To: Design
Subject: Kick-off, spin column with its collection tube

Molecular biology labs want a single-use spin column for cleaning up RNA. The user pipettes a sample in, closes the column, spins it in a bench microcentrifuge, and repeats with wash liquids. For the last spin the column moves to a fresh 1.5 mL tube to recover the RNA. We supply the column and the tube that catches the waste. This is a cheap throwaway product, so cost matters a great deal. Plan for 2,000,000 sets a year.

**Use**
- 600 µL per spin. The waste must not touch the column's outlet, even in a 45° rotor.
- 14,000 g, in fixed-angle and swing-out rotors, always closed. Liquids average about 1 g/mL.
- Bind at least 80 µg of RNA and release it into 25 µL.
- About ten openings per sample, by a gloved thumb. Opening takes 5 to 15 N, closing no more than 25 N. The closure must stay with its column.
- The column lifts out of its tube with under 2 N.
- The user must see the liquid level.

**Fit**
- Rotor holes are 11.0 mm, rack holes up to 11.6 mm, and rack pitch is 13.5 mm in one direction.
- The tube body is 10.5 to 10.8 mm in diameter and 39 to 40.6 mm long, with a round end. It is held at the top of the hole.
- The column must also sit in 1.5 mL tubes. Mouths run from 9.0 to 9.2 mm.
- The closed set is at most 50 mm high and 22 mm long across its widest direction.
- Empty mass is at most 2 g.

**Environment**
- 4 to 40 °C; water, salt buffers and ethanol.
- No glue, metal or release agent may touch the sample. The set is made and packed clean, and is not sterilised by the user.

Processes and suppliers are open.

---

**What the spin does to 600 µL**

At 14,000 g every gram weighs 137 N. The 600 µL fill therefore presses on the membrane with 0.6 × 137 = 82 N. A swing-out rotor puts all of that along the axis, so I size for it. With an empty set of about 1.8 g, the rotor carries nearly 2.4 g, or 325 N. The column with its contents is about 1.46 g and hangs on the tube with 200 N.

A 45° rotor is worse for the liquid levels, because the surface stands at 45° to the tube's axis and climbs one wall.

**Sharing one short tube between sample and waste**

The tube is 39.4 mm long and 10.8 mm outside. A wall of 0.75 to 0.8 mm leaves a bore of 9.1 to 9.2 mm. Column and waste share that length, so the height of the outlet is the main choice.

I put the spout tip 14.7 mm above the tube's end. In a 45° rotor the waste reaches the rounded edge of the 4.4 mm spout at about 680 µL. At 600 µL the gap is about 0.8 mm, or 0.5 mm if the column leans. Above the membrane, 600 µL fills the barrel to about 36.9 mm. Tilted, it runs up the flared throat to about 41.3 mm. That can wet the tip of the lid's plug, but stays below the plug's sealing band, which starts at 41.8 mm.

Moving the column 3 mm either way fails. Lower, the tube loses about 3 × 65 = 195 µL and can't take the waste. Shorter by 3 mm, the tilted sample stands against the seal.

**Hanging, but not sealing**

The column rests on the tube's mouth by a 10.5 mm shoulder. A latch or taper fit would stop it lifting, but mouths vary by 0.2 mm. Anything that grips at 9.2 is at least 0.2 tight at 9.0, and lifting must stay under 2 N. So it is a slip fit: the barrel is 8.8 mm at the top, tapering to 8.45.

Incoming liquid has to push air out of the tube, and the spin presses the shoulder flat onto the rim. Four grooves, 0.5 wide and 0.3 deep, cross the shoulder. They start at the barrel, so they stay open in a 9.0 mouth too.

The shoulder's land, less grooves and chamfer, is 16 mm², so it bears 200/16 = 12 MPa. The tube hangs by a 12.8 mm rim. Outside an 11.0 hole and inside the rim's 0.3 radius there is 22 mm², at 15 MPa.

The barrel wall is about 0.7 mm at its thinnest. Near the shoulder that is 18 mm² of section; even the whole 200 N gives 11 MPa on average. Bending adds to this, and I estimate 16 MPa in total. Liquid pressure of about 2 MPa adds a hoop stress near the ring of 2 × 3.55/0.7 = 10 MPa. I want to stay below 20 MPa in polypropylene.

**Holding a soft membrane at 2 MPa**

The membrane is two bought discs of binder-free glass microfibre, 0.6 mm thick each. They are soft, so a bought porous PP frit, 6.6 × 1 mm, lies beneath them. The frit rests on a ledge and on six 0.5 mm ribs in the funnel, and liquid drains between the ribs to a spout with a 2.6 mm bore at its tip.

Liquid must not slip past the discs' edges. They are cut to 6.9 mm for a 6.8 mm pocket, and a ring squeezes their edges by 0.25 of 1.2 mm. Glue is ruled out by the brief. A snap groove for the ring would be an undercut some 20 mm down a narrow core. I use a plain press fit: a 7.2 mm ring in a 7.1 mm seat, pushed down to a 45° step. The step sets the squeeze, and the spin pushes the ring towards it. The ring's top slopes inward at 52°, steeper than the 45° surface, so it drains all but a trace.

**A lid for one thumb**

A screw cap stays tight, but it takes two hands and comes off loose. It also barely fits the rack: an 8.8 mouth with 0.8 walls, a 0.6 thread and a 0.9 skirt comes to 13.4 mm at a 13.5 pitch. A push-in stopper gets lost or swapped. I choose a plug lid on a living hinge, moulded with the column.

The plug's band is 8.92 mm in the 8.8 mm mouth. That 0.12 mm both seals and holds the lid, with no catch. The lid lands on the flange after the band has entered the straight bore. A tab reaching 2.7 mm past the flange takes the thumb.

The hinge web is 0.4 × 3 mm. If someone spins the column open, the 0.2 g lid pulls about 28 N, which is 28/1.2 = 23 MPa in the web. It may tear, so the instructions must say to spin it shut.

**Material and moulding**

All the moulded pieces are clear medical PP. It takes ethanol and salt buffers, shows the liquid level and makes a durable hinge. At two million a year, injection moulding is the only sensible route to these bores and a web in one step.

The tube is gated at its dome, parted at the rim and stripped off the core. Its taper is only about 0.2° outside and 0.1° inside, because more would cost waste volume. The steel must be draw-polished.

Column and cap are one shot, lying open. The column's bore only widens upward, so one core leaves through the mouth. Two splits form the collar and its bead. The flange and the lid each have a gate, so neither end has to be packed through the thin web. I want the weld line in the flange and not in the web; short shots must confirm it. The plug's band stands 0.1 mm proud and is stripped from the steel. The hollow wall thins towards the tip, so the 0.61 mm band passes a 0.64 mm slot.

The ring has a pin gate on its top, away from the faces that grip and clamp.

**Order of assembly**

Stand the column mouth up, drop in the frit and push the two discs down onto it. Press the ring to its step, watching the force. Check for missing discs or a tilted ring, fold the lid shut, drop the column into its tube, and bag.

**Check against the brief**

- Fill and waste, 600 µL: met in both rotor types. The tube must be emptied after each spin. The barrel holds about 700 µL to its shoulder, so a user can overfill it, and that much would wet the spout in a 45° rotor; the instructions must give 600 µL as the most.
- 14,000 g closed: to be tested. The stresses worked out above for a closed column are each below 20 MPa, but the ring's press fit adds to the barrel's hoop stress. At its tightest, 0.2 mm on 7.1, an equal share strains the wall by 1.4%, some 14 MPa at a modulus of 1,000 MPa. With the liquid's 10 that can pass 20, so the fit's limits must be narrowed or the wall thickened, unless a sum that includes the PP's relaxation clears it.
- 80 µg bound, 25 µL released: to be tested. The discs occupy about 44 µL, so 25 µL may wet them unevenly. That stays open: a single disc, about 22 µL, could be wetted through, but may not bind 80 µg. Trials of one and two discs must settle the stack before release, and the pocket's depth must follow it.
- Lid forces: to be tested. As drawn I estimate 11 N to open and 21 N to close. With the 0.09 mm spread that the ring and its seat have, the plug would be 0.04 to 0.22 mm tight, and these would scale to about 4 to 20 N and 7 to 39 N, outside the brief. So the mouth is limited to 8.79 to 8.83 mm and the band to 8.89 to 8.93. The plug is then 8.89 - 8.83 = 0.06 to 8.93 - 8.79 = 0.14 mm tight, which scales to about 5.5 to 13 N and 10.5 to 24.5 N but may cost slower moulding and more rejects. Mouth and band need their own gauging, and their steel matched at the first article. They have a spread of only 0.04 mm each, and my estimate almost no room below 25 N, so trial mouldings must show that the sizes can be held and measure both forces.
- Ten openings: to be tested, including at 4 °C. Lid stays with its column: rests on the same test of the web, and on spinning it shut.
- Lift-out under 2 N: met; only the column's weight, about 0.01 N, resists.
- Visible level: met, clear PP throughout the walls.
- Tube body and length: met as drawn, 10.6 to 10.8 and 39.4 mm, round end. The 10.8 sits on the upper limit, so the moulding must not come out larger: its own limits run only downward, to 10.7.
- Rotor and rack holes: met. The body has at least 0.2 mm of play in 11.0, and the 12.8 rim still overlaps an 11.6 hole all round with the tube pushed to one side.
- Rack pitch 13.5 mm: met, 12.8 mm across, with hinge and tab turned to the other direction. In the loosest rack holes neighbours can lean and touch, but they have play to move apart.
- Mouths of 9.0 to 9.2 mm: met, with 0.2 to 0.4 mm of play on the diameter. Room for the spout further down a 1.5 mL tube is to be tested.
- Closed envelope: met, 44.8 mm high and 20 mm long.
- Mass: met, 1.8 g.
- 4 to 40 °C and liquids: PP and glass suit them; hinge and seal to be tested at both ends.
- Sample contact: met, only PP and glass, as long as the tools run without release agent. Cleanliness is to be tested by lot.
- Cost: not costed. There are three mouldings from three tools, and three bought discs; these and the assembly need quotes at 2,000,000 a year.

design.py (build123d, millimetres) builds the pieces and their assembly, and ends with product, the parts list, where each made piece names the folder of its shop programs. Its other words: bodies: what moves as one, the first standing still; joins: how the copies of a body hold; joints: a tree, each at 0 in the pose drawn; holds_by: the pair that keeps a setting, or hand, or load; flexible: thin and springy; stops: copies that meet at the end of a range; order: each copy with the way it comes from, and how far; show: about six seconds of the product at work; stands: false if it is held, hung or bolted down; set: formed after fitting; comes_out: pulls right out; tube: a soft hose that may be pinched shut; flexes: a piece that bends as the hinge; yearly: how many are made in a year; spec: the ratings, loads, sizes and flows of such a product; turn: leaves its place by turning; tolerances: datums, sizes and fits that matter, by piece.

FILE: design.py
"""Mini spin column with a hinged plug cap, hanging in its 2 mL collection tube."""
import math

from build123d import *


# Collection tube: standard "tube 2", for an 11.0 rotor hole; its even wall is all but parallel
TUBE_L, TUBE_D, NECK_H, DOME_D = 39.4, 10.8, 1.6, 10.6
RIM_D, RIM_H, RIM_R, RIM_ROOT_R = 12.8, 1.8, 0.3, 0.1
TUBE_BORE, DOME_BORE = 9.2, 9.1  # 600 uL of waste stays clear of the spout in a 45 degree rotor
LEAD_IN, TUBE_LEAD_W, MOUTH_LEAD_W = 0.5, 0.1, 0.2  # at the mouths of tube and column

# Column: its barrel also enters the 9.0 mouth of a 1.5 mL tube
TIP_Z, SPOUT_L, FUNNEL_H = 14.7, 2.9, 2.0
SPOUT_TIP_D, SPOUT_D, CORNER_R, ROOT_R = 4.4, 4.6, 0.3, 0.2
BARREL_D, BARREL_FOOT_D = 8.8, 8.45  # half a degree of draft
COLLAR_D, COLLAR_H = 10.5, 2.6
BEAD_D, BEAD_H, BEAD_UP = 11.0, 0.9, 1.7
FLANGE_D, FLANGE_H, FLANGE_R = 12.6, 1.6, 0.3
MOUTH_D, MOUTH_DEPTH, THROAT_H, THROAT_R = 8.8, 2.5, 0.9, 0.8
BARREL_BORE, SEAT_D, POCKET_D = 7.4, 7.1, 6.8  # at the top, the ring and the discs: a wall that bears the spin
SPOUT_WALL, LEDGE_W, LEDGE_UP = 0.9, 0.5, 0.2
RIBS, RIB_T, RIB_FROM, RIB_DRAFT = 6, 0.5, 1.5, 1
VENTS, VENT_W, VENT_DEPTH = 4, 0.5, 0.3  # let the tube's air out under the shoulder

# Cap and living hinge
LID_T, LID_R, LID_FLAT, SLOPE_R = 1.2, 0.5, 10.0, 10.0
TAB_REACH, TAB_R, TAB_T, TAB_DROP, TAB_GAP = 9.0, 3.0, 1.1, 0.3, 0.2
STRAP_REACH, STRAP_W, STRAP_T = 10.2, 5.0, 0.6
STRAP_END_R, STRAP_BLEND_R, STRAP_RISE, STRAP_DROP = 0.9, 3.0, 0.1, 0.3
PAD_L = 2.7  # the thick ends of both straps; a window stays between them and the flange
WEB_T, WEB_W, WEB_ROOT_R, FOLD_R = 0.4, 3.0, 0.2, 0.6
PLUG_L, PLUG_ROOT, PLUG_TIP, PLUG_RELIEF = 2.4, 0.7, 0.3, 0.1
PLUG_TIGHT, BAND_H, NOSE_H, NOSE_W = 0.12, 0.3, 0.6, 0.2  # sealing band and its lead-in

# The white band (a frit under the membrane discs) and the ring that clamps it
FRIT_T, FRIT_PLAY = 1.0, 0.2
DISCS, DISC_T, DISC_OVER, DISC_SQUEEZE = 2, 0.6, 0.1, 0.25
RING_H = 1.5
RING_BORE, RING_FOOT_BORE, RING_TIGHT, RING_SLOPE, RING_LAND = 5.8, 5.85, 0.1, 0.7, 0.15

# Limits on the diameters that grip, so that plug and ring are tight in every copy
BORE_LIMITS, GRIP_LIMITS = [-0.05, 0.04], [-0.04, 0.05]
MOUTH_LIMITS, BAND_LIMITS = [-0.01, 0.03], [-0.03, 0.01]  # narrower, for the thumb: the plug is 0.06 to 0.14 tight
TUBE_LIMITS = [-0.1, 0]  # the tube's body is already as wide as it may be

FUNNEL_Z = TIP_Z + SPOUT_L
FOOT_Z = FUNNEL_Z + FUNNEL_H
LEDGE_Z, LEDGE_R = FOOT_Z + LEDGE_UP, POCKET_D / 2 - LEDGE_W
DRAIN_Z, DRAIN_R = FUNNEL_Z + SPOUT_WALL / 2, SPOUT_D / 2 - SPOUT_WALL
DISC_Z = LEDGE_Z + FRIT_T
RING_Z, RING_D = DISC_Z + DISCS * DISC_T - DISC_SQUEEZE, SEAT_D + RING_TIGHT
STEP_H = (SEAT_D - POCKET_D) / 2  # a 45 degree step leads the discs into their pocket and stops the ring
RING_CHAMFER = (RING_D - POCKET_D) / 2
FLANGE_Z = TUBE_L + COLLAR_H
MOUTH_Z, STRAP_Z = FLANGE_Z + FLANGE_H, FLANGE_Z + STRAP_T
FOLD_X, FOLD_Z = -STRAP_REACH - WEB_ROOT_R, STRAP_Z + FOLD_R
PAD_X, PAD_GAP = PAD_L - STRAP_REACH, 2 * (FOLD_R - WEB_T)
WEB_L = math.pi * (FOLD_R - WEB_T / 2)  # laid flat, between its roots


def corners(sketch, *points):
    """The sketch's vertices nearest to these points."""
    return [sketch.vertices().sort_by_distance((*p, 0))[0] for p in points]


def make_tube():
    dome, hollow, bore = DOME_D / 2, DOME_BORE / 2, TUBE_BORE / 2
    rim_z, floor = TUBE_L - RIM_H, dome - hollow
    root, rim = (TUBE_D / 2, rim_z), [(RIM_D / 2, rim_z), (RIM_D / 2, TUBE_L)]
    with BuildPart() as tube:
        with BuildSketch(Plane.XZ) as section:
            with BuildLine():
                RadiusArc((0, 0), (dome, dome), -dome)
                Polyline((dome, dome), (TUBE_D / 2, rim_z - NECK_H), root, *rim,
                         (bore + TUBE_LEAD_W, TUBE_L), (bore, TUBE_L - LEAD_IN), (hollow, dome))
                RadiusArc((hollow, dome), (0, floor), hollow)
                Line((0, floor), (0, 0))
            make_face()
            fillet(corners(section, *rim), RIM_R)
            fillet(corners(section, root), RIM_ROOT_R)
        revolve(axis=Axis.Z)
    return tube.part


def strap_plan():
    """The flange's circle with the strap blended into it; the lid has the same."""
    with BuildSketch() as plan:
        Circle(FLANGE_D / 2)
        Rectangle(STRAP_REACH, STRAP_W, align=(Align.MAX, Align.CENTER))
        fillet(corners(plan, (-FLANGE_D / 2, STRAP_W / 2), (-FLANGE_D / 2, -STRAP_W / 2)), STRAP_BLEND_R)
        fillet(plan.vertices().group_by(Axis.X)[0], STRAP_END_R)
    return plan.sketch


def web_root():
    """Side view of the radius by which the hinge web runs into the lower strap; the upper one is its mirror image."""
    with BuildSketch() as root:
        with Locations((FOLD_X, STRAP_Z - WEB_ROOT_R)):
            Rectangle(WEB_ROOT_R, WEB_T + WEB_ROOT_R, align=Align.MIN)
            Circle(WEB_ROOT_R, mode=Mode.SUBTRACT)
    return root.sketch


def passage():
    """The room inside the column: it only widens from spout to mouth, and is straight where discs, ring and plug grip."""
    mouth, throat_z, ledge = MOUTH_D / 2, MOUTH_Z - MOUTH_DEPTH, (POCKET_D / 2, LEDGE_Z)
    seat = [(POCKET_D / 2, RING_Z), (SEAT_D / 2, RING_Z + STEP_H), (SEAT_D / 2, RING_Z + RING_H)]
    throat = [(BARREL_BORE / 2, throat_z - THROAT_H), (mouth, throat_z)]
    with BuildPart() as room:
        with BuildSketch(Plane.XZ) as section:
            Polygon((0, TIP_Z), (SPOUT_TIP_D / 2 - SPOUT_WALL, TIP_Z), (DRAIN_R, DRAIN_Z), (LEDGE_R, LEDGE_Z), ledge,
                    *seat, *throat, (mouth, MOUTH_Z - LEAD_IN), (mouth + MOUTH_LEAD_W, MOUTH_Z), (0, MOUTH_Z), align=None)
            fillet(corners(section, *throat), THROAT_R)
            fillet(corners(section, ledge), ROOT_R)
        revolve(axis=Axis.Z)
        # ribs in the funnel, level with the ledge
        with BuildSketch(Plane.XY.offset(LEDGE_Z)):
            with PolarLocations(RIB_FROM, RIBS):
                Rectangle(LEDGE_R - DRAIN_R, RIB_T, align=(Align.MIN, Align.CENTER))
        extrude(amount=-FUNNEL_H, taper=-RIB_DRAFT, mode=Mode.SUBTRACT)
    return room.part


def make_column():
    bead_z, pad_z = TUBE_L + BEAD_UP, FOLD_Z - PAD_GAP / 2
    with BuildPart() as column:
        # lower strap with its pad
        with BuildSketch(Plane.XY.offset(FLANGE_Z)):
            add(strap_plan())
        extrude(amount=FLANGE_H)
        with BuildSketch(Plane.XZ) as side:
            Polygon((-STRAP_REACH, FLANGE_Z + STRAP_RISE), (PAD_X, FLANGE_Z), (FLANGE_D, FLANGE_Z),
                    (FLANGE_D, STRAP_Z), (PAD_X, STRAP_Z), (PAD_X, pad_z), (-STRAP_REACH, pad_z), align=None)
            fillet(corners(side, (PAD_X, FLANGE_Z)), SLOPE_R)
        extrude(amount=FLANGE_D, both=True, mode=Mode.INTERSECT)
        fillet(column.edges().sort_by_distance((FLANGE_D, 0, TUBE_L))[0], FLANGE_R)
        with BuildSketch(Plane.XZ):
            add(web_root())
        extrude(amount=WEB_W / 2, both=True)
        # flange
        with BuildSketch(Plane.XY.offset(STRAP_Z)):
            Circle(FLANGE_D / 2)
        extrude(amount=MOUTH_Z - STRAP_Z)
        fillet(column.edges().group_by(Axis.Z)[-1], FLANGE_R)
        # spout, funnel, barrel, shoulder and beaded collar
        with BuildSketch(Plane.XZ) as outside:
            body = [(SPOUT_TIP_D / 2, TIP_Z), (SPOUT_D / 2, FUNNEL_Z), (BARREL_FOOT_D / 2, FOOT_Z)]
            root, neck = (BARREL_D / 2, TUBE_L), (COLLAR_D / 2, FLANGE_Z)
            below, above = (COLLAR_D / 2, bead_z - BEAD_H / 2), (COLLAR_D / 2, bead_z + BEAD_H / 2)
            with BuildLine():
                Polyline(above, neck, (0, FLANGE_Z), (0, TIP_Z), *body, root, (COLLAR_D / 2, TUBE_L), below)
                ThreePointArc(below, (BEAD_D / 2, bead_z), above)
            make_face()
            fillet(corners(outside, *body), CORNER_R)
            fillet(corners(outside, root), ROOT_R)
        revolve(axis=Axis.Z)
        fillet(column.edges().sort_by_distance((0, COLLAR_D / 2, FLANGE_Z))[0], ROOT_R)
        add(passage(), mode=Mode.SUBTRACT)
        # vent grooves across the shoulder, from the barrel outward, so that they are open in a 9.0 mouth too
        with BuildPart(mode=Mode.PRIVATE) as vent:
            with BuildSketch(Plane.XZ):
                with Locations((0, TUBE_L + VENT_DEPTH)):
                    RectangleRounded(COLLAR_D - BARREL_D, COLLAR_H, ROOT_R, align=(Align.MIN, Align.MAX))
            extrude(amount=VENT_W / 2, both=True)
        with PolarLocations(BARREL_D / 2, VENTS, start_angle=180 / VENTS):
            add(vent.part, mode=Mode.SUBTRACT)
    return column.part


# Cap and column are one moulding, joined by the web; two copies let the lid swing with its plug
def make_cap(folded=True):
    lid, tab_x, top = FLANGE_D / 2, TAB_REACH - TAB_R, MOUTH_Z + LID_T
    flank = Vector(1, 0).rotate(Axis.Z, math.degrees(math.acos((lid - TAB_R) / tab_x)))
    band = (MOUTH_D + PLUG_TIGHT) / 2
    waist, end_z, pad_z = band - PLUG_RELIEF, MOUTH_Z - PLUG_L, FOLD_Z + PAD_GAP / 2
    with BuildPart() as cap:
        # lid with its thumb tab, and the upper strap with its pad
        with BuildSketch(Plane.XY.offset(top)):
            add(strap_plan())
            with Locations((tab_x, 0)):
                Circle(TAB_R)
            a, b = flank * lid, flank * TAB_R + Vector(tab_x, 0)
            Polygon((a.X, -a.Y), (b.X, -b.Y), (b.X, b.Y), (a.X, a.Y), align=None)
        extrude(amount=-2 * LID_T)
        with BuildSketch(Plane.XZ) as side:
            crown, past = [(LID_FLAT / 2, top), (-LID_FLAT / 2, top)], TAB_REACH + TAB_GAP
            Polygon((-STRAP_REACH, pad_z), (PAD_X, pad_z), (PAD_X, MOUTH_Z), (lid + TAB_GAP, MOUTH_Z),
                    (past, MOUTH_Z - TAB_DROP), (past, MOUTH_Z - TAB_DROP + TAB_T), *crown,
                    (-STRAP_REACH, top - STRAP_DROP), align=None)
            fillet(corners(side, *crown), SLOPE_R)
        extrude(amount=FLANGE_D, both=True, mode=Mode.INTERSECT)
        fillet(cap.edges().sort_by_distance((0, FLANGE_D, top + LID_T))[0], LID_R)
        # hollow plug: its band seals in the mouth before the lid lands on the flange;
        # the wall thins toward the tip by more than the band stands out, so that the band strips without being squeezed
        with BuildSketch(Plane.XZ):
            Polygon((waist - PLUG_ROOT, MOUTH_Z), (band - NOSE_W - PLUG_TIP, end_z), (band - NOSE_W, end_z),
                    (band, end_z + NOSE_H), (band, end_z + NOSE_H + BAND_H),
                    (waist, MOUTH_Z - LEAD_IN), (band, MOUTH_Z), align=None)
        revolve(axis=Axis.Z)
        # hinge web: moulded flat, folded when the lid is shut
        with BuildSketch(Plane.XZ):
            if folded:
                with Locations((FOLD_X, FOLD_Z)):
                    Circle(FOLD_R)
                    Circle(FOLD_R - WEB_T, mode=Mode.SUBTRACT)
                split(bisect_by=Plane.YZ.offset(FOLD_X), keep=Keep.BOTTOM)
            else:
                with Locations((FOLD_X, FOLD_Z + FOLD_R)):
                    Rectangle(WEB_L, WEB_T, align=Align.MAX)
            mirror(web_root(), about=Plane.XZ.offset(-FOLD_Z))
        extrude(amount=WEB_W / 2, both=True)
    return cap.part


def make_ring():
    r, bore = RING_D / 2, RING_BORE / 2
    with BuildPart() as ring:
        with BuildSketch(Plane.XZ):
            # the chamfer lands on the column's step; the top slopes steeply inward, to drain in an angle rotor
            Polygon((RING_FOOT_BORE / 2, 0), (r - RING_CHAMFER, 0), (r, RING_CHAMFER), (r, RING_H),
                    (r - RING_LAND, RING_H), (bore, RING_H - RING_SLOPE), align=None)
        revolve(axis=Axis.Z)
    return ring.part


def disc(diameter, thickness):
    with BuildPart() as part:
        with BuildSketch():
            Circle(diameter / 2)
        extrude(amount=thickness)
    return part.part


def make_frit():
    return disc(POCKET_D - FRIT_PLAY, FRIT_T)


def make_membrane():
    return disc(POCKET_D + DISC_OVER, DISC_T)


if __name__ == "__main__":
    membrane = make_membrane()
    assembly = Compound(children=[
        Location() * make_tube(),  # Collection tube-1
        Location() * make_column(),  # Column-1
        Location() * make_cap(),  # Cap-1
        Location((0, 0, LEDGE_Z)) * make_frit(),  # Frit-1
        *[Location((0, 0, DISC_Z + k * DISC_T)) * membrane for k in range(DISCS)],  # Membrane
        Location((0, 0, RING_Z)) * make_ring(),  # Retaining ring-1
    ])

UP, LID_MOST, LID_OPEN, LIFT = [0, 0, 1], 180, 130, 28
HINGE = {"at": [FOLD_X, 0, STRAP_Z], "axis": [0, -1, 0]}
MEMBRANES = [f"Membrane-{k + 1}" for k in range(DISCS)]
CLEAR_PP = {"material": "PP medical", "finish": "clear"}
PLUG_IN_MOUTH = ["Cap-1", "Column-1"]
UNDER_TAB, ON_LID = [TAB_REACH - 1, 0, MOUTH_Z - TAB_DROP / 2], [FLANGE_D / 4, 0, MOUTH_Z + LID_T]
ON_FLANGE, ON_RIM = [0, -FLANGE_D / 2, MOUTH_Z - FLANGE_H / 2], [0, -RIM_D / 2, TUBE_L - RIM_H / 2]
SEAL_Z = MOUTH_Z - PLUG_L + NOSE_H + BAND_H / 2

product = {
    "name": "Spin column in 2 mL collection tube",
    "yearly": 2000000,
    "stands": False,
    "pieces": {
        "Collection tube": {"folder": "tube", **CLEAR_PP},
        "Column": {"folder": "column", **CLEAR_PP},
        # only the web bends, and the cap is never loose: "set" is the fold of that web
        "Cap": {"folder": "cap", **CLEAR_PP, "flexible": True, "set": True},
        "Retaining ring": {"folder": "ring", **CLEAR_PP},
        "Frit": {"bought": "porous sintered PP filter frit 6.6 x 1, 20 um, wettable", "material": "PP",
                 "finish": "white plastic", "grams": 0.02},
        "Membrane": {"bought": "silica filter membrane disc 6.9 x 0.6, 1 um, no binder", "material": "glass fibre felt",
                     "finish": "white", "grams": 0.007},
    },
    "bodies": {"tube": ["Collection tube-1"],
               "column": ["Column-1", "Frit-1", *MEMBRANES, "Retaining ring-1"],
               "cap": ["Cap-1"]},
    # the ring is pressed down to its step, and the spin pushes it the same way
    "joins": [["Retaining ring-1", "Column-1", "press"]],
    "tolerances": {
        "Collection tube": {"features": [{"at": [0, 0, TUBE_L - RIM_H - NECK_H / 2], "d": TUBE_D, "size": TUBE_LIMITS}]},
        "Column": {"features": [{"at": [0, 0, SEAL_Z], "d": MOUTH_D, "size": MOUTH_LIMITS},
                                {"at": [0, 0, RING_Z + RING_H / 2], "d": SEAT_D, "size": BORE_LIMITS},
                                {"at": [0, 0, DISC_Z], "d": POCKET_D, "size": BORE_LIMITS}]},
        "Cap": {"features": [{"at": [0, 0, SEAL_Z], "d": MOUTH_D + PLUG_TIGHT, "size": BAND_LIMITS}]},
        "Retaining ring": {"features": [{"at": [0, 0, RING_H / 2], "d": RING_D, "size": GRIP_LIMITS}]},
    },
    "joints": [
        {"name": "lift", "type": "turn-slide", "on": "tube", "moves": "column", "at": [0, 0, TUBE_L], "axis": UP,
         "range": [0, LIFT], "comes_out": True},
        {"name": "lid", "type": "hinge", "on": "column", "moves": "cap", **HINGE, "range": [0, LID_MOST],
         "flexes": "Cap-1", "holds_by": PLUG_IN_MOUTH},
    ],
    "stops": [{"joint": "lift.slide", "at": 0, "between": ["Column-1", "Collection tube-1"]},
              {"joint": "lid", "at": 0, "between": ["Cap-1", "Column-1"]}],
    "order": [
        {"put": ["Collection tube-1"]},
        {"group": "column", "steps": [
            {"put": ["Column-1"]},
            *[{"put": [copy], "from": UP, "travel": LIFT} for copy in ("Frit-1", *MEMBRANES, "Retaining ring-1")],
            # the cap already hangs on the column, and is only folded shut
            {"put": ["Cap-1"], "turn": {**HINGE, "angle": 90}, "from": [-1, 0, 0], "travel": 5}]},
        {"put": ["@column"], "from": UP, "travel": LIFT},
    ],
    "show": [{"move": {"lid": LID_OPEN}, "seconds": 1.5}, {"move": {"lid": 0}, "seconds": 1.5},
             {"move": {"lift.slide": LIFT}, "seconds": 1.5}, {"move": {"lift.slide": 0}, "seconds": 1.5}],
    "spec": {
        "size": [20, 12.8, 44.8],
        "grams": 1.8,
        "mates": [["Collection tube-1", "tube 2"]],
        "wetted": ["Column-1", "Cap-1", "Retaining ring-1", *MEMBRANES, "Frit-1", "Collection tube-1"],
        "meets": ["water", "ethanol"],
        "range_c": [4, 40],
        "rcf": 14000,
        "flows": [{"of": "water", "in": [0, 0, TUBE_L], "out": [0, 0, TIP_Z + 1], "bore": 2.5}],
        "loads": [{"on": "Frit-1", "newtons": 82, "way": [0, 0, -1], "at": [0, 0, DISC_Z]},  # 600 uL at 14,000 g
                  {"joint": "lift.slide", "newtons": 200},  # the filled column on its shoulder
                  {"on": "Collection tube-1", "newtons": 325, "way": [0, 0, -1]}],  # all of it, on the rim in the rotor
        "acts": [
            {"act": "snap cap open", "joint": "lid", "from": 0, "to": LID_OPEN, "grip": "Cap-1", "at": UNDER_TAB,
             "hold": "Column-1", "by": [PLUG_IN_MOUTH], "source": "worked",
             "curve": [[0, 0], [1, 11], [4, 10], [6, 6], [10, 2], [13, 0.2], [LID_OPEN, 0.1]]},
            {"act": "snap cap close", "joint": "lid", "from": LID_OPEN, "to": 0, "grip": "Cap-1", "at": ON_LID,
             "hold": "Collection tube-1", "by": [PLUG_IN_MOUTH], "source": "worked",
             "curve": [[LID_OPEN, 0], [13, 0.3], [10, 4], [6, 21], [4, 19], [1, 19], [0, 21]]},
            {"act": "tube from hole", "mate": "tube 2 hole", "from": 0, "to": 40, "grip": "Collection tube-1",
             "at": ON_RIM, "by": [], "source": "worked", "curve": [[0, 0.02], [40, 0.02]]},
            {"act": "lift column out", "joint": "lift.slide", "from": 0, "to": LIFT, "grip": "Column-1", "at": ON_FLANGE,
             "hold": "Collection tube-1", "by": [], "source": "worked", "curve": [[0, 0.01], [LIFT, 0.01]]},
            {"act": "set column in tube", "joint": "lift.slide", "from": LIFT, "to": 0, "grip": "Column-1", "at": ON_FLANGE,
             "hold": "Collection tube-1", "by": [], "source": "worked", "curve": [[LIFT, -0.01], [0, -0.01]]},
        ],
    },
}
